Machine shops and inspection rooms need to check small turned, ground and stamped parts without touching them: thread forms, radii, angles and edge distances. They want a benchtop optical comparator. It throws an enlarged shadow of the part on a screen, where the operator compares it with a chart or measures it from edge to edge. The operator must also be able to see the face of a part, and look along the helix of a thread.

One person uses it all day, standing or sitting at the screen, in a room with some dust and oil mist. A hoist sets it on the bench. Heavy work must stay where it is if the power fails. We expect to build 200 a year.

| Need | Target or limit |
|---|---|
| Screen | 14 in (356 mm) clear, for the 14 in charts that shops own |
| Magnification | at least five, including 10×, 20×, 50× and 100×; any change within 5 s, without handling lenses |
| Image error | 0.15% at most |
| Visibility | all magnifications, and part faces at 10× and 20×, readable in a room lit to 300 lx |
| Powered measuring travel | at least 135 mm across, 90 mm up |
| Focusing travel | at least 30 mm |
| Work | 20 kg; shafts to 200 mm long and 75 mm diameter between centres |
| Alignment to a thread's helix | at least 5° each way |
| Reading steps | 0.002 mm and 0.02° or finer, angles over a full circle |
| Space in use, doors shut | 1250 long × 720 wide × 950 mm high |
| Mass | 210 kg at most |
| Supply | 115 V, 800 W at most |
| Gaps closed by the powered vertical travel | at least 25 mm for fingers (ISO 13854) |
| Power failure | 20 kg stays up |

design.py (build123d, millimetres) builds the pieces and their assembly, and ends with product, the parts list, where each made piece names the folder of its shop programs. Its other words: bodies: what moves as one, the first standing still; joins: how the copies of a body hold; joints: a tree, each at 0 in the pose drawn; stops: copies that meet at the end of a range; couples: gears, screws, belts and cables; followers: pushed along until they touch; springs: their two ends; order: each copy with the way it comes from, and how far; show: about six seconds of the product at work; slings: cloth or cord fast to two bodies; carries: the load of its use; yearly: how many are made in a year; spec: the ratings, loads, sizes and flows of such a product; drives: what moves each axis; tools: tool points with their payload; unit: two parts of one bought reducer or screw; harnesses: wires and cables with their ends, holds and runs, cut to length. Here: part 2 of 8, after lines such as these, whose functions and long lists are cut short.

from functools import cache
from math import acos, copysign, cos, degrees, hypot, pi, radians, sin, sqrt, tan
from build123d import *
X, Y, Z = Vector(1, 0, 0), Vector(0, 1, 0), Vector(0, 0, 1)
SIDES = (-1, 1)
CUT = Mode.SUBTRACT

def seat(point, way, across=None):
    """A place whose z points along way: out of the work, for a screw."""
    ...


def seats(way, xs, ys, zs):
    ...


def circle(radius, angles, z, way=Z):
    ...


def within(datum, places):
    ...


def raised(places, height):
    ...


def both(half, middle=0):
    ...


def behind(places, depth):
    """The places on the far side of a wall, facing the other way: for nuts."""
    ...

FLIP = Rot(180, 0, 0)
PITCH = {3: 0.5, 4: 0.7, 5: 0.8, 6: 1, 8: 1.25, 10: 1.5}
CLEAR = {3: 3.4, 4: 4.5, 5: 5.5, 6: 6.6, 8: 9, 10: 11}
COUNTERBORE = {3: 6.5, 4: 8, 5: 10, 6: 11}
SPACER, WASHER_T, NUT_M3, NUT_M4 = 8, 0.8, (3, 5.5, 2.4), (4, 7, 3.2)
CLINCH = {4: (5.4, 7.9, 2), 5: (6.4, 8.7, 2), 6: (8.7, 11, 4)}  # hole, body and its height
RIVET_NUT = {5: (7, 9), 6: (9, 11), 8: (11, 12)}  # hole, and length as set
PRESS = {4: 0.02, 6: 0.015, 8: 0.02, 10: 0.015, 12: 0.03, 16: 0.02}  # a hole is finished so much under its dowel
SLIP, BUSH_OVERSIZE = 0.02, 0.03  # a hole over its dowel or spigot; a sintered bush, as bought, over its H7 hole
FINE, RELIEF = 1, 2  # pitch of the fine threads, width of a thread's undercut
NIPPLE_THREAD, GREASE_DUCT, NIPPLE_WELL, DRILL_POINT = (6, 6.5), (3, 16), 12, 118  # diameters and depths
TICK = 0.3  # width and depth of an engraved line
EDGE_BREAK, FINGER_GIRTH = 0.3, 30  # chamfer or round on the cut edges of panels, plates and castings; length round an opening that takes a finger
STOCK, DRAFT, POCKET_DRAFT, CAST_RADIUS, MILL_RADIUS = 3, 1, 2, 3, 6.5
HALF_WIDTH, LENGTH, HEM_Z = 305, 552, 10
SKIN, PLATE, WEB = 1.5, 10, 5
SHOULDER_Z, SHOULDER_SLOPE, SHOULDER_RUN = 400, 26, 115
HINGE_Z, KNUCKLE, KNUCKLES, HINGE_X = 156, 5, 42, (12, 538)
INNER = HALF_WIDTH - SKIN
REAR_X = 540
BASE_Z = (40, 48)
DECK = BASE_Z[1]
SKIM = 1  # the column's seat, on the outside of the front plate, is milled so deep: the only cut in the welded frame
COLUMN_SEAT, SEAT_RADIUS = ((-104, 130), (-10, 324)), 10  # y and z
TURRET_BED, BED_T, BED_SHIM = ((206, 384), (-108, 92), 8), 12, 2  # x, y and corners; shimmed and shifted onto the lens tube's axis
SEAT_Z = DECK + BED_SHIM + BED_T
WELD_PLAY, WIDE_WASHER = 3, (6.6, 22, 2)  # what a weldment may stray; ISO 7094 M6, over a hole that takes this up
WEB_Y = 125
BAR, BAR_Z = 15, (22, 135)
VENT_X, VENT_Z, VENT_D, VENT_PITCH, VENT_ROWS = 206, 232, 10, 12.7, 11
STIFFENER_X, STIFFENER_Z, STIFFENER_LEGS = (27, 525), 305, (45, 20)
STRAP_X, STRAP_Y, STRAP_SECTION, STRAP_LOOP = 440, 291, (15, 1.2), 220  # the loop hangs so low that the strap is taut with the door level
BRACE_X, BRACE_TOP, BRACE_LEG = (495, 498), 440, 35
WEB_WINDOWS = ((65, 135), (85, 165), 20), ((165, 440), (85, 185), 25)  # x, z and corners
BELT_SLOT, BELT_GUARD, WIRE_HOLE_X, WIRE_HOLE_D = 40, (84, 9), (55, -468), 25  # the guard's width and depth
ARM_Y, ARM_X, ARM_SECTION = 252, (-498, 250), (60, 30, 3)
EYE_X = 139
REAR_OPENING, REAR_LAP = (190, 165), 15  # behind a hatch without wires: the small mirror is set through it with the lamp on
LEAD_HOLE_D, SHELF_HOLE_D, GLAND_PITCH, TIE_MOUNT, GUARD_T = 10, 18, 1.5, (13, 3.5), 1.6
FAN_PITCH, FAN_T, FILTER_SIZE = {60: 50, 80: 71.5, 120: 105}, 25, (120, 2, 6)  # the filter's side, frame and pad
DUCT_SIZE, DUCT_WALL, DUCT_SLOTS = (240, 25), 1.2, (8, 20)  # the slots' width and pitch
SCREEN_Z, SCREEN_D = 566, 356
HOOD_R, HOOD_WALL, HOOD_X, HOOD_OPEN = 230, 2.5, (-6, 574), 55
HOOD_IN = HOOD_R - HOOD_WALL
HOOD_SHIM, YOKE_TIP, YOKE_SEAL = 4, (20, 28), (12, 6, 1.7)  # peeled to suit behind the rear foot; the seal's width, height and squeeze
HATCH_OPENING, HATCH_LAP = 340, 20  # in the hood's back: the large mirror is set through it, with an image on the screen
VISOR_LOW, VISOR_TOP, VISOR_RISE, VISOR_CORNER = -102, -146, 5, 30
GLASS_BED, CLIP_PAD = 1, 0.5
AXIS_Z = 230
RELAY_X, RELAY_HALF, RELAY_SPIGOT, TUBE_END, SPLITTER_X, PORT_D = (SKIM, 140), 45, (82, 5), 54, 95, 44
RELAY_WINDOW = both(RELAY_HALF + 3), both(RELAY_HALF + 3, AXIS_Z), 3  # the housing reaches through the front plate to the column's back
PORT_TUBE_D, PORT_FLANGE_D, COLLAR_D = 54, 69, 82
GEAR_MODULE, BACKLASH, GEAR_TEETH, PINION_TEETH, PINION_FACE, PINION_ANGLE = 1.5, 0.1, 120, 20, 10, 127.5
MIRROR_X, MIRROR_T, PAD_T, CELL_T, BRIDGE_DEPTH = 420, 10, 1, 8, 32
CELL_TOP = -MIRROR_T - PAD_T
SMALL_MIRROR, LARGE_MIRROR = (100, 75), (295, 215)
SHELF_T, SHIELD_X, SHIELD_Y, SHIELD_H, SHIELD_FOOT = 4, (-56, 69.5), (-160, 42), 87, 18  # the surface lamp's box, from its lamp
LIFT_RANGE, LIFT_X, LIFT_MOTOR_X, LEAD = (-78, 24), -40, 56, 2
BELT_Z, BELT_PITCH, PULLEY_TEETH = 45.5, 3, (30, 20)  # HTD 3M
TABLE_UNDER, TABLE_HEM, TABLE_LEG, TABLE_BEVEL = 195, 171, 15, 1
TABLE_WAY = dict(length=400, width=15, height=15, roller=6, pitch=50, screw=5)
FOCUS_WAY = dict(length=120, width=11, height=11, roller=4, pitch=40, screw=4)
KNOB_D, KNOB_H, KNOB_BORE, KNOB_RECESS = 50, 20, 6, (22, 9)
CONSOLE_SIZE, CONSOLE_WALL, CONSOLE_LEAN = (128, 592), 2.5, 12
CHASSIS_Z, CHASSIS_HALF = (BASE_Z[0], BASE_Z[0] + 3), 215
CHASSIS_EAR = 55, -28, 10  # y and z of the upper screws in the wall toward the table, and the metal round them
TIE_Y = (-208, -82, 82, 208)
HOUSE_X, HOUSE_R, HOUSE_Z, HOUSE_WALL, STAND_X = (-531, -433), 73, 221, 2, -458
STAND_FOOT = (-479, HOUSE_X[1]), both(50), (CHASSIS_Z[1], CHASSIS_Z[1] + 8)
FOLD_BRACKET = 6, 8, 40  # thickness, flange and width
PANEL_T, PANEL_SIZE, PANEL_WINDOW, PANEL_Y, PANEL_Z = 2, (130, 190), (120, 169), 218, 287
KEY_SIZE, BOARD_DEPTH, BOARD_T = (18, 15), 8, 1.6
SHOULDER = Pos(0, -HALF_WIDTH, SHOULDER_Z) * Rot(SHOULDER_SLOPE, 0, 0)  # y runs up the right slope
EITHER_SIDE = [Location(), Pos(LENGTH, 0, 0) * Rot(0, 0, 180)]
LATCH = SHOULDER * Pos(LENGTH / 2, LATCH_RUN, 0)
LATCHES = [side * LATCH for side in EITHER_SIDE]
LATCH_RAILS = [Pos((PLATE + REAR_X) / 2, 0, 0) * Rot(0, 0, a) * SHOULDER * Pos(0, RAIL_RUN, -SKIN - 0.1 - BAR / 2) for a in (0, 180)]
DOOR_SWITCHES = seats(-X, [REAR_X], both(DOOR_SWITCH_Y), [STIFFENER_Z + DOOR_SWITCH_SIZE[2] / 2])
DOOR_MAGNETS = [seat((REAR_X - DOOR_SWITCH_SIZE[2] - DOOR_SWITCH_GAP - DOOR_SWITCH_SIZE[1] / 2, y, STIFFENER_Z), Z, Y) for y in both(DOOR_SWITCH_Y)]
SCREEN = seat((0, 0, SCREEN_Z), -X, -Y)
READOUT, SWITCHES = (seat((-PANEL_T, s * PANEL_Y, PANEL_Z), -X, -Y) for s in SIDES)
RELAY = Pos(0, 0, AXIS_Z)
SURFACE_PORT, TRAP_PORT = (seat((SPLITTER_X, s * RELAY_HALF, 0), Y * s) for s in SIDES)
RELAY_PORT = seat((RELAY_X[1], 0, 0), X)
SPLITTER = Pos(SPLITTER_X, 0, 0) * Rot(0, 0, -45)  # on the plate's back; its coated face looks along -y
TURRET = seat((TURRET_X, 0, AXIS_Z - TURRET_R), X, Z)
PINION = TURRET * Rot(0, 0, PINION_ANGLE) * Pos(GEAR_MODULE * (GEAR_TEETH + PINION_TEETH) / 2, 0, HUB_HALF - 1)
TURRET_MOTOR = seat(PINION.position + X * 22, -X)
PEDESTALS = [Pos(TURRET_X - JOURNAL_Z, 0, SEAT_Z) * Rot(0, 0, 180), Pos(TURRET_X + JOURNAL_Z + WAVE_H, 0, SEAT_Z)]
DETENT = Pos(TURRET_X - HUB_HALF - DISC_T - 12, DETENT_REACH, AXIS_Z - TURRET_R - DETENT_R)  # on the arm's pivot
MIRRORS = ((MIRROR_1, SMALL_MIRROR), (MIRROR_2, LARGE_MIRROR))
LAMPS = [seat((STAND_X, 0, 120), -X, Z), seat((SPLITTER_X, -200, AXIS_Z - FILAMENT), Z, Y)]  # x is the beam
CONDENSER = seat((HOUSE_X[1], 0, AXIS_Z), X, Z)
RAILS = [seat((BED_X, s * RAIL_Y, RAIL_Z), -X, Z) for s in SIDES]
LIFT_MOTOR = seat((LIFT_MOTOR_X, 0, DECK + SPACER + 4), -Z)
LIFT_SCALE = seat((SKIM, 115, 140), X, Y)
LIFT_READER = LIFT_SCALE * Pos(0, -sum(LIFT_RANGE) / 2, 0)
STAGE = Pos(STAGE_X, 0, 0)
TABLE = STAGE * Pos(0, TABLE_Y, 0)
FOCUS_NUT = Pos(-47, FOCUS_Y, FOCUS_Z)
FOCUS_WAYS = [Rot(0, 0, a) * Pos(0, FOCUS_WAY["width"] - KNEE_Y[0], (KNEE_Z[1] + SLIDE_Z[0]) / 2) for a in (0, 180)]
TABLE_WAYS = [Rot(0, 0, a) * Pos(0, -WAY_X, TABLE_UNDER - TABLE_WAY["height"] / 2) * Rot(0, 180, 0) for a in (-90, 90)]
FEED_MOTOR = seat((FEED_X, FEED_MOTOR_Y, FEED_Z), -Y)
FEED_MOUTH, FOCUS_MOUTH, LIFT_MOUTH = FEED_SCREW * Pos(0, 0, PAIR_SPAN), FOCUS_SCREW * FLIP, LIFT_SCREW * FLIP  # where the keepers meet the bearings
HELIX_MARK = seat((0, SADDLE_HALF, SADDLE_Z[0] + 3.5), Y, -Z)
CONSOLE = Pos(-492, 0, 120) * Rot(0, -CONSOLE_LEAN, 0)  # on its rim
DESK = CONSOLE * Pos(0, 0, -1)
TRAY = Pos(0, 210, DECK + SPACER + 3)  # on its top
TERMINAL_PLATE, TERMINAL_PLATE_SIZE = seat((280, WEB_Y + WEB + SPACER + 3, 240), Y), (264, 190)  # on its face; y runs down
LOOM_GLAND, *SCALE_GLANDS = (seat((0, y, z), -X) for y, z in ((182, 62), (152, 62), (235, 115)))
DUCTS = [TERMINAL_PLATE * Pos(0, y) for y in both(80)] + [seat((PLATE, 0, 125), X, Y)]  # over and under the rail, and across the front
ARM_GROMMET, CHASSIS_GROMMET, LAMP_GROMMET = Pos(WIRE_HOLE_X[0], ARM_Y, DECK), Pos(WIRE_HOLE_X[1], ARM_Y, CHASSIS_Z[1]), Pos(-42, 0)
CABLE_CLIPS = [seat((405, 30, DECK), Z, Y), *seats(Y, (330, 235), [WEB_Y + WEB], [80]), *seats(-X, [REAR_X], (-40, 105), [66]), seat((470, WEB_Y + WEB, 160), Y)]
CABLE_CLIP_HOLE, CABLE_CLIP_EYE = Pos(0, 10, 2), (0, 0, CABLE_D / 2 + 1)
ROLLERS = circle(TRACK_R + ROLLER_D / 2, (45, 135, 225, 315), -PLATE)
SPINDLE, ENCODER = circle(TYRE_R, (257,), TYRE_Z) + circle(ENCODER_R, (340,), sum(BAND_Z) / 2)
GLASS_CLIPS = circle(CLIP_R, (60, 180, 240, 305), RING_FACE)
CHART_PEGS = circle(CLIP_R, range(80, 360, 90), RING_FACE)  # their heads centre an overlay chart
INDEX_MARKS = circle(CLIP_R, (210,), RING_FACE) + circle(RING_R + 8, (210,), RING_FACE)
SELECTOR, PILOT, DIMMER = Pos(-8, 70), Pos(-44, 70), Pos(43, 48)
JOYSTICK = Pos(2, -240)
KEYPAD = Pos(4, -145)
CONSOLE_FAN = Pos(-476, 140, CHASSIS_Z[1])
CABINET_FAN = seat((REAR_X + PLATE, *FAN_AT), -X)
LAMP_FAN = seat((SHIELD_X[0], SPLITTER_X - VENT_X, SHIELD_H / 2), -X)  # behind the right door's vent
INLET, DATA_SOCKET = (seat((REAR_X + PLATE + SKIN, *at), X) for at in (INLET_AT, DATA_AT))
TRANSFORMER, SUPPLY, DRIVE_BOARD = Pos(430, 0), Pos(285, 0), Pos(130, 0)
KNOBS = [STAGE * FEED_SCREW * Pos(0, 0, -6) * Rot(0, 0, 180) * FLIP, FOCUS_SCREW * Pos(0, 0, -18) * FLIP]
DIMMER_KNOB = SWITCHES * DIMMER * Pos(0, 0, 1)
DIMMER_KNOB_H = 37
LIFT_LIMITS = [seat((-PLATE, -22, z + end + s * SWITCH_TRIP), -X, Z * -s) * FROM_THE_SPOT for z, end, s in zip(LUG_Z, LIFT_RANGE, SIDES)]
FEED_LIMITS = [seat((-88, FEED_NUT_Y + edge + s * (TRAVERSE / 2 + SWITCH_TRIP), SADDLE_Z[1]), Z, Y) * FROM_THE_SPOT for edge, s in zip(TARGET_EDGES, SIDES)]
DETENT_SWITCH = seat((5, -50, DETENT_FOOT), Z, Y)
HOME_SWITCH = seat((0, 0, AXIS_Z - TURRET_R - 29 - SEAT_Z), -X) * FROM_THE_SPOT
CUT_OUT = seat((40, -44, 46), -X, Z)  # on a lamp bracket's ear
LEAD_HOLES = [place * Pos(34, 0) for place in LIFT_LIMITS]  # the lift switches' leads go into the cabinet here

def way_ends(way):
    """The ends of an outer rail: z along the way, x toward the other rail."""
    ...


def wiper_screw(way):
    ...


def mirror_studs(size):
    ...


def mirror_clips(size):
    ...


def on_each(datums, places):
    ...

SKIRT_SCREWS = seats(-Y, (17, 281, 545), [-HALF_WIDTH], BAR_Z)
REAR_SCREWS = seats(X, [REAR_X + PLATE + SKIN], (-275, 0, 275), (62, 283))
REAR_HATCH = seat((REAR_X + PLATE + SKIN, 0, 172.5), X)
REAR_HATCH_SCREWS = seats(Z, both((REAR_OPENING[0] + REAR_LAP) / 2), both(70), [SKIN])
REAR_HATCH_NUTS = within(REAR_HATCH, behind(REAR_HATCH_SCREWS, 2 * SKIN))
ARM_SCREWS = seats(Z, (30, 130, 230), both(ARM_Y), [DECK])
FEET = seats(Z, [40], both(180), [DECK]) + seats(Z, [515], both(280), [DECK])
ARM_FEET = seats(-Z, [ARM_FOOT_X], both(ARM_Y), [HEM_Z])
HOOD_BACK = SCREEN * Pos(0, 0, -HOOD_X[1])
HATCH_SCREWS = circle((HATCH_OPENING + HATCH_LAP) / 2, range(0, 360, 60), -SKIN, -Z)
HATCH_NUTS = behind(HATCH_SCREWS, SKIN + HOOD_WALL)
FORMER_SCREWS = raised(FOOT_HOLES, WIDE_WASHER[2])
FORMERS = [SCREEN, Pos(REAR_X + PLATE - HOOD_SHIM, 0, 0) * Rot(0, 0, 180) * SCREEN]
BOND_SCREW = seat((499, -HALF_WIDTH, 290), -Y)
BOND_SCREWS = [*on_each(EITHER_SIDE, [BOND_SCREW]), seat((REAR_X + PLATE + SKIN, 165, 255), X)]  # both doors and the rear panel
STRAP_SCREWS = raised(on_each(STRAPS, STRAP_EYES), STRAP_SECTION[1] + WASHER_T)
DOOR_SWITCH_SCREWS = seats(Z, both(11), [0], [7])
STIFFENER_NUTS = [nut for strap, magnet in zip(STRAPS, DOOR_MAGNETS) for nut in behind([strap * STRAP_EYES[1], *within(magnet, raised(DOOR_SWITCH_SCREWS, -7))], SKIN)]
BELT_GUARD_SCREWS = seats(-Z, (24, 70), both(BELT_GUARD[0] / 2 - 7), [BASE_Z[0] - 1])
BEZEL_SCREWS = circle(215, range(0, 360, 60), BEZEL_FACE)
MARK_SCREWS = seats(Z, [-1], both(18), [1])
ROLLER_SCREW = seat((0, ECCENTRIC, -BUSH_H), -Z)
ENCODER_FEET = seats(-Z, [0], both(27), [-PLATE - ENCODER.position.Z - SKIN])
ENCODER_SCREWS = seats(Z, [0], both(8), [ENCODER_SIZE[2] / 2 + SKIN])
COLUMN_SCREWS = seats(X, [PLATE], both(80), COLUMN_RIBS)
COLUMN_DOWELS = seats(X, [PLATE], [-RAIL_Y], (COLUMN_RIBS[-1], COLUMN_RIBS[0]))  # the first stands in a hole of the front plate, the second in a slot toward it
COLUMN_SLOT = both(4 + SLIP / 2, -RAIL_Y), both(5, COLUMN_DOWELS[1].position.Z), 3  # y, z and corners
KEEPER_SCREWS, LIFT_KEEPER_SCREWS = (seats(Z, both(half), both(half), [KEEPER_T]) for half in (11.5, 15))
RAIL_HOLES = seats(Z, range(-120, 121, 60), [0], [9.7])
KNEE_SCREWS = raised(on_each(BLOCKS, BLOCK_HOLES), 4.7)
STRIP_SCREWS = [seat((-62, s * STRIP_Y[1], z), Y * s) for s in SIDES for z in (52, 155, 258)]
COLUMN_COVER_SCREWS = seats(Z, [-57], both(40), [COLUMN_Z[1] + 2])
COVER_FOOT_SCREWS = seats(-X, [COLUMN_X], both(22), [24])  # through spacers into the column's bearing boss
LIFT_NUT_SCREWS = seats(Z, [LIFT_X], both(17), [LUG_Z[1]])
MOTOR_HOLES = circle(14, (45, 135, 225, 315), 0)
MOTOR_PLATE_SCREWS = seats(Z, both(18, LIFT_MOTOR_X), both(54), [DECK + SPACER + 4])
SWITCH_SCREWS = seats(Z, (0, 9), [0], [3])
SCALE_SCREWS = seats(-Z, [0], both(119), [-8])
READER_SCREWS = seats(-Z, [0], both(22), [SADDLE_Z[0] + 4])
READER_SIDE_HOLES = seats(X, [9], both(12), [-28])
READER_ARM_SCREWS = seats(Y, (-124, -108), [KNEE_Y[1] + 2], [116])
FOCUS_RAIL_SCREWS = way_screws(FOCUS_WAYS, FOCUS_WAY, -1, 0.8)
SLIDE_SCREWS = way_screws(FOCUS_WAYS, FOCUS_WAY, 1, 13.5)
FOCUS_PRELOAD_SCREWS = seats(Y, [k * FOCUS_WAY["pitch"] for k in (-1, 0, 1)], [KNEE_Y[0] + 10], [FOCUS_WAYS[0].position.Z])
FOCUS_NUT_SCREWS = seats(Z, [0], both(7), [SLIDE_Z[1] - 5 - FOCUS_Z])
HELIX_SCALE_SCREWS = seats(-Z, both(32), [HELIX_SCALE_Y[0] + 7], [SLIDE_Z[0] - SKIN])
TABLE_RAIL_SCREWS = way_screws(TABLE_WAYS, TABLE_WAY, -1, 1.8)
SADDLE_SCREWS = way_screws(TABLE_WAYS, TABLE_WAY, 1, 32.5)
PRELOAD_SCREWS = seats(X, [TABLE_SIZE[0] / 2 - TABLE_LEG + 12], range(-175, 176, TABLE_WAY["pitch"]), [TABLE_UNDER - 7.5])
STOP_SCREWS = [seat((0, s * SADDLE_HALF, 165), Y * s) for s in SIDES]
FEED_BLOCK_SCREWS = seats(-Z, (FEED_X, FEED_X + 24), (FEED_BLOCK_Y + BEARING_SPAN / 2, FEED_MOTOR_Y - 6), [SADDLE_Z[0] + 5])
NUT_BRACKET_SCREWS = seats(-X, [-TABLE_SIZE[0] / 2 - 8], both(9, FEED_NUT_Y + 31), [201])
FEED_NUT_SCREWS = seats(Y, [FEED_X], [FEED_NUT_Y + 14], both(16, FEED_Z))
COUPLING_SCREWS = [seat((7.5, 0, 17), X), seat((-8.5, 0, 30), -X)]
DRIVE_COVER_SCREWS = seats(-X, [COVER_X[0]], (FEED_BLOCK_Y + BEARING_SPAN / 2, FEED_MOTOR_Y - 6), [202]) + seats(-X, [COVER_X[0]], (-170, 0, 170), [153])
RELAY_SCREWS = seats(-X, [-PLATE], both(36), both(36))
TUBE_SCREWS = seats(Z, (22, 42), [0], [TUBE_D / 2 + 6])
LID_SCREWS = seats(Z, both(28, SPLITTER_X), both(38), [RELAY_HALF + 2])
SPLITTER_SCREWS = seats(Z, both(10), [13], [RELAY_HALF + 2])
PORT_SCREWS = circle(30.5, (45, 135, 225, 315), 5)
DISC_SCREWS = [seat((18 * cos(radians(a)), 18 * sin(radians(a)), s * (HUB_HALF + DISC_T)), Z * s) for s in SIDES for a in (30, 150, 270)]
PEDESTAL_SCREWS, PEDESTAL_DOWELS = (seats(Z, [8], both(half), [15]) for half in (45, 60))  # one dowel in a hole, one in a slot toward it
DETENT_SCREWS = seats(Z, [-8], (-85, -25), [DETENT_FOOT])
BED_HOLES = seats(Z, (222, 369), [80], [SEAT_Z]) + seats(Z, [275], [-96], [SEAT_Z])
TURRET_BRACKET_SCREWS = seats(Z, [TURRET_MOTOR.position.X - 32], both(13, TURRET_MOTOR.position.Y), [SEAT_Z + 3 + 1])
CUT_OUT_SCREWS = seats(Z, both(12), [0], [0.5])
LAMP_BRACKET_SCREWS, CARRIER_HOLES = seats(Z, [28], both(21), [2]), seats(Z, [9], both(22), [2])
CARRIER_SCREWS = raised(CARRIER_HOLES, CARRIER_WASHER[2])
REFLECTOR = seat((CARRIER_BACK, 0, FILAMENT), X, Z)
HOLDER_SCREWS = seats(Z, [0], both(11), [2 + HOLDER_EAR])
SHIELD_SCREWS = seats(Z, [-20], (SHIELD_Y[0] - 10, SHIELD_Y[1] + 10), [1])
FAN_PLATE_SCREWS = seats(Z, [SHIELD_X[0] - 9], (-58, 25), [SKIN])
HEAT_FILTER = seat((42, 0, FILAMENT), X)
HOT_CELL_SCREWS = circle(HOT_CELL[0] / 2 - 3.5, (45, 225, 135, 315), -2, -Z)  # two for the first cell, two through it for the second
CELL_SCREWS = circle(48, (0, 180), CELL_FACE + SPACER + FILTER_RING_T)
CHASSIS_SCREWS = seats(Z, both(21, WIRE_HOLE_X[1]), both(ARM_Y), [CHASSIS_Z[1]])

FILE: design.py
CONSOLE_SCREWS = [seat((s * CONSOLE_SIZE[0] / 2, y, z), X * s) for s, z in ((-1, -48), (1, -75), (1, CHASSIS_EAR[1])) for y in both(CHASSIS_EAR[0])]
DESK_STUDS = seats(-Z, both(45), TIE_Y, [0])
STAND_SCREWS = seats(-Z, [(STAND_X + HOUSE_X[1]) / 2], both(42), [CHASSIS_Z[1]])
STAND_FOOT_SCREWS = seats(Z, [STAND_X - 11], both(42), [STAND_FOOT[2][1]])
STAND_NUTS = behind(STAND_FOOT_SCREWS, STAND_FOOT[2][1] - CHASSIS_Z[0])
HOUSE_SCREWS = [Pos(-451, 0, HOUSE_Z) * Rot(-79 * s, 0, 0) * Pos(0, 0, HOUSE_R) for s in SIDES]
FOLD_SCREWS = seats(-X, [STAND_X - FOLD_BRACKET[1]], both(14), [AXIS_Z + 51])
PANEL_STUDS = seats(-Z, both(50), both(89.5), [0])
PANEL_EARTH = SWITCHES * seat((-44, 10, 0), -Z)
BOND_SEATS = [place * FLIP for place in raised(BOND_SCREWS, -SKIN)] + raised([PANEL_EARTH], PANEL_T)  # bare patches inside the doors and panels
LUG_SEATS = raised(BOND_SEATS, WASHER_T + NUT_M4[2])  # on the nut that holds the stud, and under a second one
COUNTER_POSTS = seats(-Z, both(51), (-40, 53), [0])
KEYPAD_POSTS = seats(-Z, both(43), both(35), [0])
TRAY_SCREWS = seats(Z, (72, 488), both(66), [0])
TRANSFORMER_SCREWS = seats(Z, both(45), both(48), [2])
SUPPLY_SCREWS = seats(Z, both(70), [0], [1.5])
DRIVE_POSTS = seats(Z, both(62), both(45), [-3])
TERMINAL_PLATE_SCREWS = seats(Z, both(122), (-30, 40), [0])
DIN_SCREWS, DUCT_SCREWS = (seats(Z, both(100), [0], [floor]) for floor in (1, DUCT_WALL))
JACK_SCREWS = seats(Z, both(12.5), [0], [0])  # D-sub, shell size E
WEB_EARTHS = [seat((x, WEB_Y + WEB + 1.6, z), Y) for x, z in ((470, 240), (480, 265), (445, 245))]  # one each for the inlet, the rear panel and the terminal rail
CHASSIS_EARTH = seat((-505, 20, CHASSIS_Z[1] + 1.6), Z)
RAIL_EARTH = seat((LENGTH - 130, BAR / 2 - INNER, BAR_Z[1] + BAR / 2 + 1.6), Z)
EARTH_SCREWS = [WEB_EARTHS[0], *on_each(EITHER_SIDE, [RAIL_EARTH]), CHASSIS_EARTH, *WEB_EARTHS[1:]]
ARM_NUTS = {6: raised(ARM_SCREWS, BASE_Z[0] - DECK), 5: raised(CHASSIS_SCREWS, CHASSIS_Z[0] - CHASSIS_Z[1]), 8: ARM_FEET}
TRAY_NUTS = {5: behind(within(TRANSFORMER, TRANSFORMER_SCREWS), 5), 4: behind(within(SUPPLY, SUPPLY_SCREWS), 4.5)}
RAIL_NUTS = behind(DIN_SCREWS, 4) + behind(within(TERMINAL_PLATE.inverse(), on_each(DUCTS[:2], DUCT_SCREWS)), DUCT_WALL + 3)
CHASSIS_NUTS = behind(within(CONSOLE, CONSOLE_SCREWS), CONSOLE_WALL + 3) + behind([CHASSIS_EARTH], 2 * WASHER_T + 3)
INLET_SCREWS = seats(Z, both(20), [0], [3])
SCREEN_KNOB_SCREW, DOG_SCREW = seat((8.5, 0, 42), X), seat((7.5, 0, 13.5), X)


def knob_screw(height):
    return seat((14.5, 0, height - 12), X)


def fan_screws(size):
    return seats(Z, both(FAN_PITCH[size] / 2), both(FAN_PITCH[size] / 2), [FAN_T])


# Screws by their job: standard, thread, length, places
SCREWS = {
    "Skirt screw": ("ISO7380", 4, 8, SKIRT_SCREWS + [Pos(0, 2 * HALF_WIDTH, 0) * p * FLIP for p in SKIRT_SCREWS]),
    "Rear screw": ("ISO7380", 4, 8, REAR_SCREWS),
    "Rear hatch screw": ("ISO7380", 4, 8, within(REAR_HATCH, REAR_HATCH_SCREWS)),
    "Arm screw": ("ISO4762", 6, 20, ARM_SCREWS),
    "Former screw": ("ISO4762", 6, 20, within(FORMERS[0], FORMER_SCREWS)),
    "Rear former screw": ("ISO4762", 6, 25, within(FORMERS[1], FORMER_SCREWS)),
    "Hatch screw": ("ISO7380", 4, 8, within(HOOD_BACK, HATCH_SCREWS)),
    "Bond screw": ("ISO7380", 4, 12, BOND_SCREWS),
    "Cam screw": ("ISO7380", 4, 8, [latch * Pos(0, 0, -SKIN - BAR - 2.2) * FLIP for latch in LATCHES]),
    "Strap screw": ("ISO7380", 4, 10, STRAP_SCREWS),
    "Interlock screw": ("ISO4762", 4, 12, on_each(DOOR_SWITCHES + DOOR_MAGNETS, DOOR_SWITCH_SCREWS)),
    "Belt guard screw": ("ISO7380", 4, 8, BELT_GUARD_SCREWS),
    "Bezel screw": ("ISO7380", 4, 20, within(SCREEN, BEZEL_SCREWS)),
    "Clip screw": ("ISO7380", 3, 6, within(SCREEN, raised(GLASS_CLIPS, 1 + CLIP_PAD) + within(INDEX_MARKS[0], MARK_SCREWS))),
    "Chart peg": ("ISO4762", 3, 6, within(SCREEN, CHART_PEGS)),
    "Mark screw": ("ISO7380", 3, 12, within(SCREEN * INDEX_MARKS[1], MARK_SCREWS)),
    "Roller screw": ("ISO4762", 4, 20, within(SCREEN, on_each(ROLLERS, [ROLLER_SCREW]))),
    "Encoder foot screw": ("ISO7380", 3, 6, within(SCREEN * ENCODER, ENCODER_FEET)),
    "Encoder screw": ("ISO7380", 3, 5, within(SCREEN * ENCODER, ENCODER_SCREWS)),
    "Column screw": ("ISO4762", 8, 25, COLUMN_SCREWS),
    "Lift rail screw": ("ISO4762", 4, 20, on_each(RAILS, RAIL_HOLES)),
    "Knee screw": ("ISO4762", 4, 10, KNEE_SCREWS),
    "Strip screw": ("ISO7380", 4, 12, STRIP_SCREWS),
    "Column cover screw": ("ISO7380", 4, 8, COLUMN_COVER_SCREWS),
    "Cover foot screw": ("ISO7380", 4, 25, COVER_FOOT_SCREWS),
    "Lift nut screw": ("ISO4762", 4, 25, LIFT_NUT_SCREWS),
    "Lift keeper screw": ("ISO7380", 4, 10, within(LIFT_MOUTH, LIFT_KEEPER_SCREWS)),
    "Keeper screw": ("ISO7380", 3, 8, on_each([STAGE * FEED_MOUTH, FOCUS_MOUTH], KEEPER_SCREWS)),
    "Lift motor screw": ("ISO7380", 3, 10, within(LIFT_MOTOR, raised(MOTOR_HOLES, 4))),
    "Motor plate screw": ("ISO4762", 4, 20, MOTOR_PLATE_SCREWS),
    "Lift limit screw": ("ISO4762", 3, 10, on_each(LIFT_LIMITS, SWITCH_SCREWS)),
    "Traverse limit screw": ("ISO4762", 3, 10, within(STAGE, on_each(FEED_LIMITS, SWITCH_SCREWS))),
    "Turret switch screw": ("ISO4762", 3, 10, on_each([DETENT * DETENT_SWITCH, PEDESTALS[0] * HOME_SWITCH], SWITCH_SCREWS)),
    "Lift scale screw": ("ISO4762", 4, 16, within(LIFT_SCALE, SCALE_SCREWS)),
    "Table scale screw": ("ISO4762", 4, 16, within(TABLE * Pos(0, 0, TABLE_UNDER), SCALE_SCREWS)),
    "Table reader screw": ("ISO4762", 3, 12, within(STAGE, READER_SCREWS)),
    "Lift reader screw": ("ISO4762", 3, 8, within(LIFT_READER, raised(READER_SIDE_HOLES, 2))),
    "Reader arm screw": ("ISO4762", 4, 10, READER_ARM_SCREWS),
    "Focus rail screw": ("ISO4762", 4, 16, within(STAGE, FOCUS_RAIL_SCREWS)),
    "Slide screw": ("ISO4762", 5, 16, within(STAGE, SLIDE_SCREWS)),
    "Focus preload screw": ("ISO4026", 4, 10, within(STAGE, FOCUS_PRELOAD_SCREWS)),
    "Focus nut screw": ("ISO4762", 4, 16, within(STAGE * FOCUS_NUT, FOCUS_NUT_SCREWS)),
    "Helix scale screw": ("ISO7380", 4, 8, within(STAGE, HELIX_SCALE_SCREWS)),
    "Helix mark screw": ("ISO7380", 3, 6, within(STAGE * HELIX_MARK, MARK_SCREWS)),
    "Table rail screw": ("ISO4762", 5, 20, within(TABLE, TABLE_RAIL_SCREWS)),
    "Saddle screw": ("ISO4762", 6, 35, within(STAGE, SADDLE_SCREWS)),
    "Preload screw": ("ISO4026", 4, 12, within(TABLE, PRELOAD_SCREWS)),
    "Table wiper screw": ("ISO7380", 3, 10, within(TABLE, on_each(on_each(TABLE_WAYS, way_ends(TABLE_WAY)), [wiper_screw(TABLE_WAY)]))),
    "Knee wiper screw": ("ISO7380", 3, 10, within(STAGE, on_each(on_each(FOCUS_WAYS, way_ends(FOCUS_WAY)), [wiper_screw(FOCUS_WAY)]))),
    "Stop screw": ("ISO7380", 8, 20, within(STAGE, STOP_SCREWS)),
    "Block screw": ("ISO4762", 4, 12, within(STAGE, FEED_BLOCK_SCREWS)),
    "Nut bracket screw": ("ISO4762", 4, 16, within(TABLE, NUT_BRACKET_SCREWS)),
    "Traverse nut screw": ("ISO4762", 3, 16, within(TABLE, FEED_NUT_SCREWS)),
    "Traverse motor screw": ("ISO4762", 3, 10, within(STAGE * FEED_MOTOR, raised(MOTOR_HOLES, 4))),
    "Coupling screw": ("ISO4026", 3, 5, within(STAGE * FEED_MOTOR, COUPLING_SCREWS)),
    "Drive cover screw": ("ISO7380", 4, 8, within(STAGE, DRIVE_COVER_SCREWS)),
    "Relay screw": ("ISO4762", 6, 25, within(RELAY, RELAY_SCREWS)),
    "Tube screw": ("ISO4026", 5, 6, within(RELAY, TUBE_SCREWS)),
    "Lid screw": ("ISO7380", 3, 8, within(RELAY, LID_SCREWS)),
    "Splitter screw": ("ISO7380", 3, 6, within(RELAY * SPLITTER, SPLITTER_SCREWS)),
    "Port screw": ("ISO4762", 3, 12, within(RELAY, on_each([SURFACE_PORT, RELAY_PORT, TRAP_PORT], PORT_SCREWS))),
    "Disc screw": ("ISO4762", 4, 16, within(TURRET, DISC_SCREWS)),
    "Pedestal screw": ("ISO4762", 6, 25, on_each(PEDESTALS, PEDESTAL_SCREWS)),
    "Bed screw": ("ISO4762", 6, 25, raised(BED_HOLES, WIDE_WASHER[2])),
    "Detent block screw": ("ISO4762", 5, 20, within(DETENT, DETENT_SCREWS)),
    "Turret bracket screw": ("ISO4762", 5, 16, TURRET_BRACKET_SCREWS),
    "Turret motor screw": ("ISO7380", 3, 8, within(TURRET_MOTOR, raised(MOTOR_HOLES, 3))),
    "Mirror clip screw": ("ISO7380", 4, 20, [at * p for at, size in MIRRORS for p in raised(mirror_clips(size), 3 - CELL_TOP)]),
    "Lamp bracket screw": ("ISO4762", 4, 8, on_each(LAMPS, LAMP_BRACKET_SCREWS)),
    "Carrier screw": ("ISO4762", 4, 12, on_each(LAMPS, CARRIER_SCREWS)),
    "Reflector screw": ("ISO4762", 3, 6, on_each(LAMPS, behind([REFLECTOR], 2))),
    "Holder screw": ("ISO4762", 3, 14, on_each(LAMPS, HOLDER_SCREWS)),
    "Cut-out screw": ("ISO7380", 3, 6, on_each(LAMPS, within(CUT_OUT, CUT_OUT_SCREWS))),
    "Heat filter screw": ("ISO7380", 3, 6, on_each(LAMPS, within(HEAT_FILTER, HOT_CELL_SCREWS[:2]))),
    "Collector screw": ("ISO7380", 3, 12, on_each(LAMPS, within(HEAT_FILTER, HOT_CELL_SCREWS[2:]))),
    "Shield screw": ("ISO7380", 4, 8, within(LAMPS[1], SHIELD_SCREWS)),
    "Fan plate screw": ("ISO7380", 4, 8, within(LAMPS[1], FAN_PLATE_SCREWS)),
    "Lamp fan screw": ("ISO4762", 3, 35, [LAMPS[1] * LAMP_FAN * place * FLIP for place in raised(fan_screws(80), -FAN_T - SKIN)]),
    "Cell screw": ("ISO4762", 4, 45, within(CONDENSER, CELL_SCREWS)),
    "Chassis screw": ("ISO4762", 5, 12, CHASSIS_SCREWS),
    "Console screw": ("ISO7380", 4, 8, within(CONSOLE, CONSOLE_SCREWS)),
    "Stand screw": ("ISO4762", 6, 20, STAND_SCREWS),
    "Stand foot screw": ("ISO4762", 6, 16, STAND_FOOT_SCREWS),
    "House screw": ("ISO7380", 4, 10, HOUSE_SCREWS),
    "Fold screw": ("ISO4762", 4, 16, FOLD_SCREWS),
    "Joystick screw": ("ISO7380", 3, 8, within(DESK * JOYSTICK, circle(22, (45, 135, 225, 315), 3))),
    "Counter screw": ("ISO7380", 3, 6, within(READOUT, raised(COUNTER_POSTS, BOARD_DEPTH + BOARD_T))),
    "Keypad screw": ("ISO7380", 3, 6, within(DESK * KEYPAD, raised(KEYPAD_POSTS, BOARD_DEPTH + BOARD_T))),
    "Drive board screw": ("ISO7380", 3, 6, within(TRAY * DRIVE_BOARD, raised(DRIVE_POSTS, BOARD_DEPTH + BOARD_T))),
    "Tray screw": ("ISO4762", 4, 16, within(TRAY, TRAY_SCREWS)),
    "Transformer screw": ("ISO4762", 5, 8, within(TRAY * TRANSFORMER, TRANSFORMER_SCREWS)),
    "Supply screw": ("ISO7380", 4, 8, within(TRAY * SUPPLY, SUPPLY_SCREWS)),
    "Terminal plate screw": ("ISO4762", 4, 16, within(TERMINAL_PLATE, TERMINAL_PLATE_SCREWS)),
    "Terminal rail screw": ("ISO7380", 4, 6, within(TERMINAL_PLATE, DIN_SCREWS)),
    "Duct screw": ("ISO7380", 4, 6, on_each(DUCTS, DUCT_SCREWS)),
    "Cable clip screw": ("ISO7380", 4, 8, on_each(CABLE_CLIPS, [CABLE_CLIP_HOLE])),
    "Earth screw": ("ISO4762", 4, 8, EARTH_SCREWS),
    "Inlet screw": ("ISO7380", 3, 8, within(INLET, INLET_SCREWS)),
    "Cabinet fan screw": ("ISO4762", 3, 35, [CABINET_FAN * place * FLIP for place in raised(fan_screws(120), -FAN_T - SKIN - FILTER_SIZE[1])]),
    "Console fan screw": ("ISO4762", 3, 30, within(CONSOLE_FAN, fan_screws(60))),
    "Knob screw": ("ISO4026", 4, 12, on_each(KNOBS, [knob_screw(KNOB_H)]) + [DIMMER_KNOB * knob_screw(DIMMER_KNOB_H)]),
    "Small knob screw": ("ISO4026", 3, 6, [SCREEN * SPINDLE * SCREEN_KNOB_SCREW, SWITCHES * SELECTOR * seat((8.5, 0, 11), X)]),
    "Hub screw": ("ISO4026", 3, 5, [seat((LIFT_X + 10.5, 0, BELT_Z), X), seat((LIFT_MOTOR_X + 7.5, 0, BELT_Z), X), PINION * DOG_SCREW]),
}


# Features that the pieces share

def block(xs, ys, zs, mode=Mode.ADD):
    with Locations((sum(xs) / 2, sum(ys) / 2, sum(zs) / 2)):
        Box(abs(xs[1] - xs[0]), abs(ys[1] - ys[0]), abs(zs[1] - zs[0]), mode=mode)


def outline(points):
    """A sketch through corners (u, v), or (u, v, radius) where they are rounded."""
    if sum(a[0] * b[1] - b[0] * a[1] for a, b in zip(points, points[1:] + points[:1])) < 0:
        points = points[::-1]
    with BuildSketch() as sketch:
        Polygon(*[p[:2] for p in points], align=None)
        for u, v, radius in (p for p in points if len(p) == 3):
            fillet(sketch.vertices().sort_by_distance((u, v, 0))[0], radius)
    return sketch.sketch


def rectangle(us, vs, radius=0):
    return [(u, v, radius)[:3 if radius else 2] for u, v in ((us[0], vs[0]), (us[1], vs[0]), (us[1], vs[1]), (us[0], vs[1]))]


def prism(axis, points, span, mode=Mode.ADD, at=Location()):
    """An outline extruded over span along X (points are y, z), Y (x, z) or Z (x, y)."""
    plane, way = {"X": (Plane.YZ, X), "Y": (Plane.XZ, Y), "Z": (Plane.XY, Z)}[axis]
    face = at * Pos(way * span[0]) * Location(plane) * outline(points)
    run = (at * Pos(way * span[1])).position - (at * Pos(way * span[0])).position
    extrude(face, run.length, dir=run.normalized(), mode=mode)


def drafted(axis, points, span, mode=Mode.ADD, through=False, angle=None):
    """A cast body, pocket or window: it narrows along span, and its far edges are rounded unless it goes through."""
    way = {"X": X, "Y": Y, "Z": Z}[axis] * (1 if span[1] > span[0] else -1)
    with BuildPart() as body:
        prism(axis, points, span)
        walls = body.faces().filter_by(lambda face: abs(face.normal_at().dot(way)) < 0.5)
        foot = body.faces().sort_by(Axis((0, 0, 0), way))[0].center()
        draft(walls, Plane(foot, z_dir=way), angle or (POCKET_DRAFT if mode == CUT and not through else DRAFT))
        if not through:
            fillet(body.faces().sort_by(Axis((0, 0, 0), way))[-1].edges(), CAST_RADIUS)
    add(body.part, mode=mode)


def deburred(blank, wall, how=chamfer):
    """A sheet with a chamfer or round on both sides, along its outline and round the openings that take a finger."""
    with BuildPart() as part:
        add(blank)
        sides = part.faces().filter_by(lambda face: 2 * face.area > 1.1 * wall * sum(edge.length for edge in face.edges()))  # broader than the cut faces
        cut = {edge for face in part.faces() if face not in sides for edge in face.edges()}
        how([edge for face in sides for rim in face.wires() if rim.length > FINGER_GIRTH for edge in rim.edges() if edge in cut], EDGE_BREAK)
    return part.part


def break_rim(part, way):
    """Chamfers the outline of a casting's outermost milled faces on one side."""
    axis = Axis((0, 0, 0), way)
    chamfer([edge for face in part.faces().filter_by(axis).group_by(axis)[-1] for edge in face.outer_wire().edges()], EDGE_BREAK)


def turned(profile, mode=Mode.ADD):
    """A profile of (radius, z) revolved about Z."""
    revolve(Plane.XZ * outline(profile), Axis.Z, mode=mode)


def folded(line, t, radius=None):
    """The section of a sheet along its middle line; the inside radius is one thickness, if not given."""
    radius = radius or t
    ways = [(Vector(*b) - Vector(*a)).normalized() for a, b in zip(line, line[1:])]
    left, right = [], []
    for point, before, after in zip(line, ways[:1] + ways, ways + ways[-1:]):
        mitre = Z.cross(before + after) * (t / 2 / (1 + before.dot(after)))
        turn = before.cross(after).Z
        for side, s in ((left, 1), (right, -1)):
            corner = Vector(*point) + mitre * s
            side.append((corner.X, corner.Y, radius if turn * s > 0 else radius + t)[:3 if abs(turn) > 1e-6 else 2])
    return left + right[::-1]


def rod(d, span, places=(Location(),), mode=Mode.ADD):
    with Locations(*raised(places, sum(span) / 2)):
        Cylinder(d / 2, abs(span[1] - span[0]), mode=mode)


def bore(d, span, places=(Location(),)):
    rod(d, span, places, CUT)


def clear(places, thread, depth):
    bore(CLEAR[thread], (0, -depth), places)


def counterbore(places, thread, depth, head):
    clear(places, thread, depth)
    bore(COUNTERBORE[thread], (0, head), places)


def tap(places, thread, depth):
    """A thread to depth under each place, drilled three pitches further."""
    bore(thread, (0, -depth), places)
    bore(thread - PITCH[thread], (-depth, -depth - 3 * PITCH[thread]), places)


def press_hole(d, span, places=(Location(),)):
    bore(d - PRESS[d], span, places)

def dowel_hole(places, d, depth):
    """Reamed to depth under each place, and drilled further."""
    press_hole(d, (0, -depth), places)
    bore(d - (0.2 if d < 13 else 0.25), (-depth, -depth - 1.5), places)


def pointed_hole(place, d, span):
    """A blind hole that ends in the drill's point."""
    with BuildPart() as hole:
        turned([(0, span[0]), (d / 2, span[0]), (d / 2, span[1]), (0, span[1] - d / 2 / tan(radians(DRILL_POINT / 2)))])
    add(place * hole.part, mode=CUT)


def grease_hole(place):
    """The thread for a nipple, and the duct behind it."""
    tap([place], *NIPPLE_THREAD)
    pointed_hole(place, GREASE_DUCT[0], (0, -GREASE_DUCT[1]))


def undercut(thread, pitch, z):
    """The relief of an outside thread, from z upward."""
    turned(rectangle((thread / 2 - 0.75 * pitch, thread / 2), (z, z + RELIEF)), CUT)


def slot(places, length, width, span, mode=CUT):
    with BuildSketch() as sketch:
        SlotOverall(length, width)
    extrude([place * sketch.face() for place in raised(places, span[0])], span[1] - span[0], mode=mode)


def window(places, size, radius, span, play=0, mode=CUT):
    with BuildSketch() as sketch:
        RectangleRounded(size[0] + play, size[1] + play, radius)
    extrude([place * sketch.face() for place in raised(places, span[0])], span[1] - span[0], mode=mode)


def hexagon(flats, span, mode=Mode.ADD):
    prism("Z", [(flats / sqrt(3) * cos(k * pi / 3), flats / sqrt(3) * sin(k * pi / 3)) for k in range(6)], span, mode)


def flat_room(d, span):
    return (d / 2 - 0.5, d / 2), both(d / 2), span


def flat(d, span):
    """The flat on a shaft that a set screw bears on."""
    block(*flat_room(d, span), CUT)


def engrave(ticks):
    """Lines of a scale: each runs from its place along x, for its length."""
    for place, length in ticks:
        with Locations(place * Pos(length / 2, 0, -TICK / 2)):
            Box(length, TICK, TICK, mode=CUT)


def grille(d, pitch):
    """Staggered places inside a circle."""
    n = int(d / pitch)
    points = [((i + j % 2 / 2) * pitch, j * pitch * sin(pi / 3)) for i in range(-n, n) for j in range(-n, n)]
    return [Pos(*p) for p in points if hypot(*p) < (d - pitch) / 2]


def d_shell(over):
    """The outline of a nine-pole D-sub's shell, grown all round."""
    return [(s * (half + over), v * (4.5 + over), 2 + over) for half, v, signs in ((9.2, 1, (1, -1)), (7.6, -1, SIDES)) for s in signs]


def spur(teeth):
    """Involute teeth of 20 degrees, the first one on +x."""
    pitch = GEAR_MODULE * teeth / 2
    base, root, tip = pitch * cos(radians(20)), pitch - 1.25 * GEAR_MODULE, pitch + GEAR_MODULE
    start = max(base, root)

    def flank(k, s, r):
        pressure = acos(base / max(r, base))
        half = (pi * GEAR_MODULE / 2 - BACKLASH) / (2 * pitch) + tan(radians(20)) - radians(20) - tan(pressure) + pressure
        return (r * cos(2 * pi * k / teeth + s * half), r * sin(2 * pi * k / teeth + s * half))

    edges = []
    for k in range(teeth):
        for s in SIDES:
            edges.append(Edge.make_three_point_arc(*[flank(k, s, r) for r in (start, pitch, tip)]))
            if start > root:
                edges.append(Edge.make_line(flank(k, s, root), flank(k, s, start)))
        edges.append(Edge.make_three_point_arc(*[flank(k, s, tip) for s in (-1, 0, 1)]))
        edges.append(Edge.make_three_point_arc(flank(k, 1, root), flank(k + 0.5, 0, root), flank(k + 1, -1, root)))
    return Face(Wire(edges))


# Frame: one weldment of drilled plates, stress-relieved, then milled for the column

def end_plate(span):
    """The cabinet's section inside its skin, with the saddle for the hood."""
    eave, run = SHOULDER_Z - 1, 120
    ridge = eave + run * tan(radians(SHOULDER_SLOPE))
    prism("X", [(-INNER, HEM_Z), (INNER, HEM_Z), (INNER, eave, 3), (INNER - run, ridge), (run - INNER, ridge), (-INNER, eave, 3)], span)
    bore(2 * (HOOD_R + WELD_PLAY), (0, -LENGTH), [SCREEN])


def front_blank():
    """As it is cut."""
    with BuildPart() as part:
        end_plate((0, PLATE))
        for y in both(ARM_Y):
            block((0, PLATE), both(ARM_SECTION[0] / 2 + 0.5, y), (0, BASE_Z[0] + 0.5), CUT)
        window([READOUT, SWITCHES], PANEL_WINDOW, 3, (-15, 0))
        prism("X", rectangle(both(BELT_SLOT / 2), both(10, BELT_Z), 4), (0, PLATE), CUT)
        prism("X", rectangle(*RELAY_WINDOW), (0, PLATE), CUT)
    return part.part


def make_front_plate():
    plate = deburred(front_blank(), PLATE)
    with BuildPart() as part:
        add(plate)
        prism("X", rectangle(*COLUMN_SEAT, SEAT_RADIUS), (0, SKIM), CUT)
        chamfer(part.edges(Select.NEW).group_by(Axis.X)[0], EDGE_BREAK)
        bore(16, (0, -PLATE), [LOOM_GLAND])
        bore(12, (0, -PLATE), SCALE_GLANDS)
        clear(COLUMN_SCREWS, 8, PLATE)
        bore(8 + SLIP, (0, -PLATE), COLUMN_DOWELS[:1])
        prism("X", rectangle(*COLUMN_SLOT), (0, PLATE), CUT)
        bore(LEAD_HOLE_D, (0, -2 * PLATE), LEAD_HOLES)
        bore(CLEAR[3], (0, PANEL_T + PLATE), on_each((READOUT, SWITCHES), PANEL_STUDS))
        tap(within(SCREEN, FORMER_SCREWS), 6, 3 * PLATE)
        tap(within(LIFT_SCALE, SCALE_SCREWS), 4, 18)
        tap(within(DUCTS[2], DUCT_SCREWS), 4, 7.2)
    return part.part


def rear_plate_blank():
    with BuildPart() as part:
        end_plate((REAR_X, REAR_X + PLATE))
        prism("X", rectangle(both(265), (72, 273), 10), (REAR_X, LENGTH), CUT)
        tap(REAR_SCREWS + SCREWS["Cable clip screw"][3], 4, 12)
        tap(on_each(DOOR_SWITCHES, DOOR_SWITCH_SCREWS), 4, 13.1)
        tap(SCREWS["Skirt screw"][3], 4, 10)
        tap(within(FORMERS[1], FORMER_SCREWS), 6, 3 * PLATE)
    return part.part


def make_rear_plate():
    return deburred(rear_plate_blank(), PLATE)


def make_base_plate():
    with BuildPart() as part:
        block((PLATE, REAR_X), both(INNER), BASE_Z)
        prism("Z", rectangle((-10, LIFT_MOTOR_X + BELT_SLOT / 2), both(BELT_SLOT / 2), 8), BASE_Z, CUT)
        bore(WIRE_HOLE_D, (0, -PLATE), [ARM_GROMMET])  # wires go down into the left arm
        clear(ARM_SCREWS, 6, PLATE)
        tap(FEET, 10, PLATE)
        for name in ("Motor plate screw", "Bed screw", "Tray screw", "Belt guard screw"):
            tap(SCREWS[name][3], SCREWS[name][1], 35)
        tap([CABLE_CLIPS[0] * CABLE_CLIP_HOLE], 4, 12)
    return part.part


def make_turret_bed():  # turret, detent and motor are built on it on the bench
    with BuildPart() as part:
        prism("Z", rectangle(*TURRET_BED), (SEAT_Z - BED_T, SEAT_Z))
        press_hole(6, (0, -30), on_each(PEDESTALS, PEDESTAL_DOWELS))
        bore(6 + 2 * WELD_PLAY, (0, -BED_T), BED_HOLES)
        for name in ("Pedestal screw", "Detent block screw", "Turret bracket screw"):
            tap(SCREWS[name][3], SCREWS[name][1], 35)
    return part.part


def make_web():
    back, end = MIRROR_X + SCREEN_Z + 66, 518  # x + z along the edge behind the large mirror; the hood's rear former goes down behind the end
    with BuildPart() as part:
        prism("Y", [(PLATE, DECK), (end, DECK), (end, back - end, 20), (back - 740, 740, 20), (EYE_X - 20, 740, 5), (EYE_X - 20, 700, 10),
                    (290, 665, 40), (420, 520, 60), (420, 280, 40), (PLATE, 280)], (0, WEB))
        for opening in WEB_WINDOWS:
            prism("Y", rectangle(*opening), (0, WEB), CUT)
        prism("Y", rectangle((-PLATE, PLATE + DUCT_SIZE[1]), both(DUCT_SIZE[1] / 2 + 2, DUCTS[2].position.Z), 6), (0, WEB), CUT)  # the cross duct's mouth
        bore(PORT_FLANGE_D + 5, (0, WEB), [seat((SPLITTER_X, 0, AXIS_Z), Y)])
        tap(within(Pos(0, -WEB_Y, 0), [*WEB_EARTHS, *SCREWS["Terminal plate screw"][3], *SCREWS["Cable clip screw"][3]]), 4, 16)
    return part.part


def make_web_brace():  # keeps the webs from swaying; the small mirror is set through its lower window
    with BuildPart() as part:
        block(BRACE_X, both(WEB_Y), (DECK, BRACE_TOP))
        for zs in ((DECK + BRACE_LEG, 320), (320 + BRACE_LEG, BRACE_TOP - BRACE_LEG)):
            prism("X", rectangle(both(WEB_Y - BRACE_LEG), zs, 15), BRACE_X, CUT)
    return part.part


def bridge(size):
    with BuildPart() as part:
        block(both(size[0] * 0.3 + 15), both(WEB_Y), (-WEB, 0))
        window([Location()], (size[0] * 0.6 - 35, 150), 10, (-WEB, 0))
        bore(CLEAR[6], (20, -20), mirror_studs(size))
    return part.part


def make_lower_bridge():
    return bridge(SMALL_MIRROR)


def make_upper_bridge():
    return bridge(LARGE_MIRROR)


def make_lifting_yoke():  # from the hood's axis
    thickness, neck = YOKE_TIP
    half = [(45, 160, 30), (85, 140), (WEB_Y, 140), (WEB_Y, 168), (neck / 2, 200, 10), (neck / 2, HOOD_R)]
    with BuildPart() as part:
        prism("X", half + [(-y, *rest) for y, *rest in half[::-1]], both(thickness / 2))
        tap([Pos(0, 0, HOOD_R)], 10, 22)
    return part.part


def make_lamp_shelf():  # from the surface lamp's datum
    span = (-SHELF_T, 0)
    with BuildPart() as part:
        block((SHIELD_X[0] - SHIELD_FOOT, -LAMPS[1].position.Y - WEB_Y - WEB), (SHIELD_Y[0] - SHIELD_FOOT, SHIELD_Y[1] + SHIELD_FOOT), span)
        slot([Pos(5, 35.5)], 100, 9, span)  # air comes in beside the lamp and under the heat filter
        slot([Pos(55, -2) * Rot(0, 0, 90)], 52, 14, span)
        bore(SHELF_HOLE_D, span, [LAMP_GROMMET])
        tap(LAMP_BRACKET_SCREWS + CARRIER_SCREWS + SHIELD_SCREWS + FAN_PLATE_SCREWS, 4, 10)
        bore(12, (-10, -10 - SHELF_T), HOLDER_SCREWS)  # room for the nuts as the carrier is set
    return part.part


def make_side_rail():
    with BuildPart() as part:
        block((PLATE, REAR_X), both(BAR / 2), both(BAR / 2))
        tap(within(Pos(0, INNER - BAR / 2, -BAR_Z[0]), SKIRT_SCREWS), 4, BAR + SKIN)
        bore(4, both(BAR / 2), [Pos(place.position.X, 0) for place in EARTH_SCREWS[1:3]])
    return part.part


def make_latch_rail():
    with BuildPart() as part:
        Box(REAR_X - PLATE, BAR, BAR)
        bore(4, both(BAR / 2), [Pos(x, 0) for x in both(STRAP_X - LATCH_RAILS[0].position.X)])
    return part.part


def make_arm():
    width, height, wall = ARM_SECTION
    with BuildPart() as part:
        prism("X", rectangle(both(width / 2), (HEM_Z, HEM_Z + height), wall + 1), ARM_X)
        prism("X", rectangle(both(width / 2 - wall), (HEM_Z + wall, HEM_Z + height - wall), 1), ARM_X, CUT)
        for thread, places in ARM_NUTS.items():
            bore(RIVET_NUT[thread][0], (0, -wall), within(Pos(0, ARM_Y, 0), places))
        bore(WIRE_HOLE_D, (0, -5), seats(Z, WIRE_HOLE_X, [0], [BASE_Z[0]]))  # the console's wires run in the tube
    return part.part


def make_belt_guard():  # shuts the belt's slot from below
    (width, depth), top, wall = BELT_GUARD, BASE_Z[0] - 0.5, BELT_SLOT / 2 + 4
    half = [(wall, top - depth), (wall, top), (width / 2, top)]
    with BuildPart() as part:
        prism("X", folded([(-y, z) for y, z in half[::-1]] + half, 1), (PLATE + 0.5, LIFT_MOTOR_X + BELT_SLOT))
        clear(BELT_GUARD_SCREWS, 4, 1)
    return part.part


# Skin

def skirt_blank():
    with BuildPart() as part:
        block((0, LENGTH), (0, SKIN), (HEM_Z, HINGE_Z - KNUCKLE / 2 - 0.3))
        clear(within(Pos(0, HALF_WIDTH, 0), SKIRT_SCREWS), 4, SKIN)
    return part.part


def make_skirt():
    return deburred(skirt_blank(), SKIN)


def door_blank():
    middle = SKIN / 2 - HALF_WIDTH
    knee = SHOULDER_Z - SKIN / 2 * tan(radians(45 - SHOULDER_SLOPE / 2))
    tip = (SHOULDER * Pos(0, SHOULDER_RUN, -SKIN / 2)).position
    vents = [seat((VENT_X + (k - 3 - row % 2 / 2) * VENT_PITCH, -HALF_WIDTH, VENT_Z + (row - VENT_ROWS // 2) * VENT_PITCH * sin(pi / 3)), -Y)
             for row in range(VENT_ROWS) for k in range(7 + row % 2)]
    with BuildPart() as part:
        prism("X", folded([(middle, HINGE_Z + KNUCKLE / 2 + 0.3), (middle, knee), (tip.Y, tip.Z)], SKIN), (0, LENGTH))
        bore(VENT_D, (0, -SKIN), vents)
        bore(16.3, (0, -SKIN), [LATCH])
        clear([BOND_SCREW], 4, SKIN)
    return part.part


def make_door():
    return deburred(door_blank(), SKIN)


def make_door_stiffener():  # shades the vent, and carries the check strap and the interlock's magnet at either end
    (ledge, flange), wall, top = STIFFENER_LEGS, SKIN / 2 - INNER, STIFFENER_Z - SKIN / 2
    with BuildPart() as part:
        prism("X", folded([(wall, STIFFENER_Z + flange), (wall, top), (ledge - INNER, top)], SKIN), STIFFENER_X)
        bore(CLINCH[4][0], (0, -SKIN), on_each(EITHER_SIDE, STIFFENER_NUTS))
    return part.part


def rear_panel_blank():
    with BuildPart() as part:
        prism("X", rectangle(both(285), (52, 293), 4), (REAR_X + PLATE, REAR_X + PLATE + SKIN))
        clear(REAR_SCREWS + BOND_SCREWS[2:], 4, SKIN)
        bore(7, (0, -SKIN), within(CABINET_FAN, grille(116, 10)))
        clear(within(CABINET_FAN, fan_screws(120)), 3, 30)
        window([INLET], (29, 33), 1, (-SKIN, 0))
        clear(within(INLET, INLET_SCREWS), 3, 6)
        prism("Z", d_shell(0.8), (-SKIN, 0), CUT, at=DATA_SOCKET)
        bore(3.2, (0, -SKIN), within(DATA_SOCKET, JACK_SCREWS))
        window([REAR_HATCH], REAR_OPENING, 8, (-SKIN, 0))
        bore(CLINCH[4][0], (0, -SKIN), REAR_HATCH_NUTS)
    return part.part


def make_rear_panel():
    return deburred(rear_panel_blank(), SKIN)


def make_rear_hatch():
    with BuildPart() as part:
        window([Location()], REAR_OPENING, 4, (0, SKIN), play=2 * REAR_LAP, mode=Mode.ADD)
        clear(REAR_HATCH_SCREWS, 4, SKIN)
    return part.part


def hood_blank():
    """Rolled with its seam underneath; from the screen's datum, z toward the operator."""
    lip, tail, over = -HOOD_X[0], -HOOD_X[1], HOOD_R + 1
    opening = 2 * HOOD_R * tan(radians(HOOD_OPEN))
    with BuildPart() as part:
        rod(2 * HOOD_R, (tail, -VISOR_TOP + 1))
        bore(2 * HOOD_IN, (tail, -VISOR_TOP + 1))
        prism("X", [(-over, lip), (0, lip, 2), (VISOR_RISE, -VISOR_LOW, VISOR_CORNER), (over, -VISOR_TOP), (over, 200), (-over, 200)], both(over), CUT)
        prism("Z", [(0, 0), (-opening, -2 * HOOD_R), (opening, -2 * HOOD_R)], (-PLATE, HOOD_SHIM - REAR_X), CUT)  # light comes in here
        window([seat((0, over, -EYE_X), Y, Z)], YOKE_TIP, 2, (-10, 0), play=2 * WELD_PLAY)  # the lifting yoke's tip stands in it
    return part.part


def make_hood():
    return deburred(hood_blank(), HOOD_WALL, fillet)


def make_hood_back():
    with BuildPart() as part:
        rod(2 * HOOD_IN, (0, HOOD_WALL))
        bore(HATCH_OPENING, (0, HOOD_WALL))
        bore(CLINCH[4][0], (0, -HOOD_WALL), HATCH_NUTS)
    return part.part


def hood_hatch_blank():
    with BuildPart() as part:
        rod(HATCH_OPENING + 2 * HATCH_LAP, (-SKIN, 0))
        clear(HATCH_SCREWS, 4, SKIN)
    return part.part


def make_hood_hatch():
    return deburred(hood_hatch_blank(), SKIN)
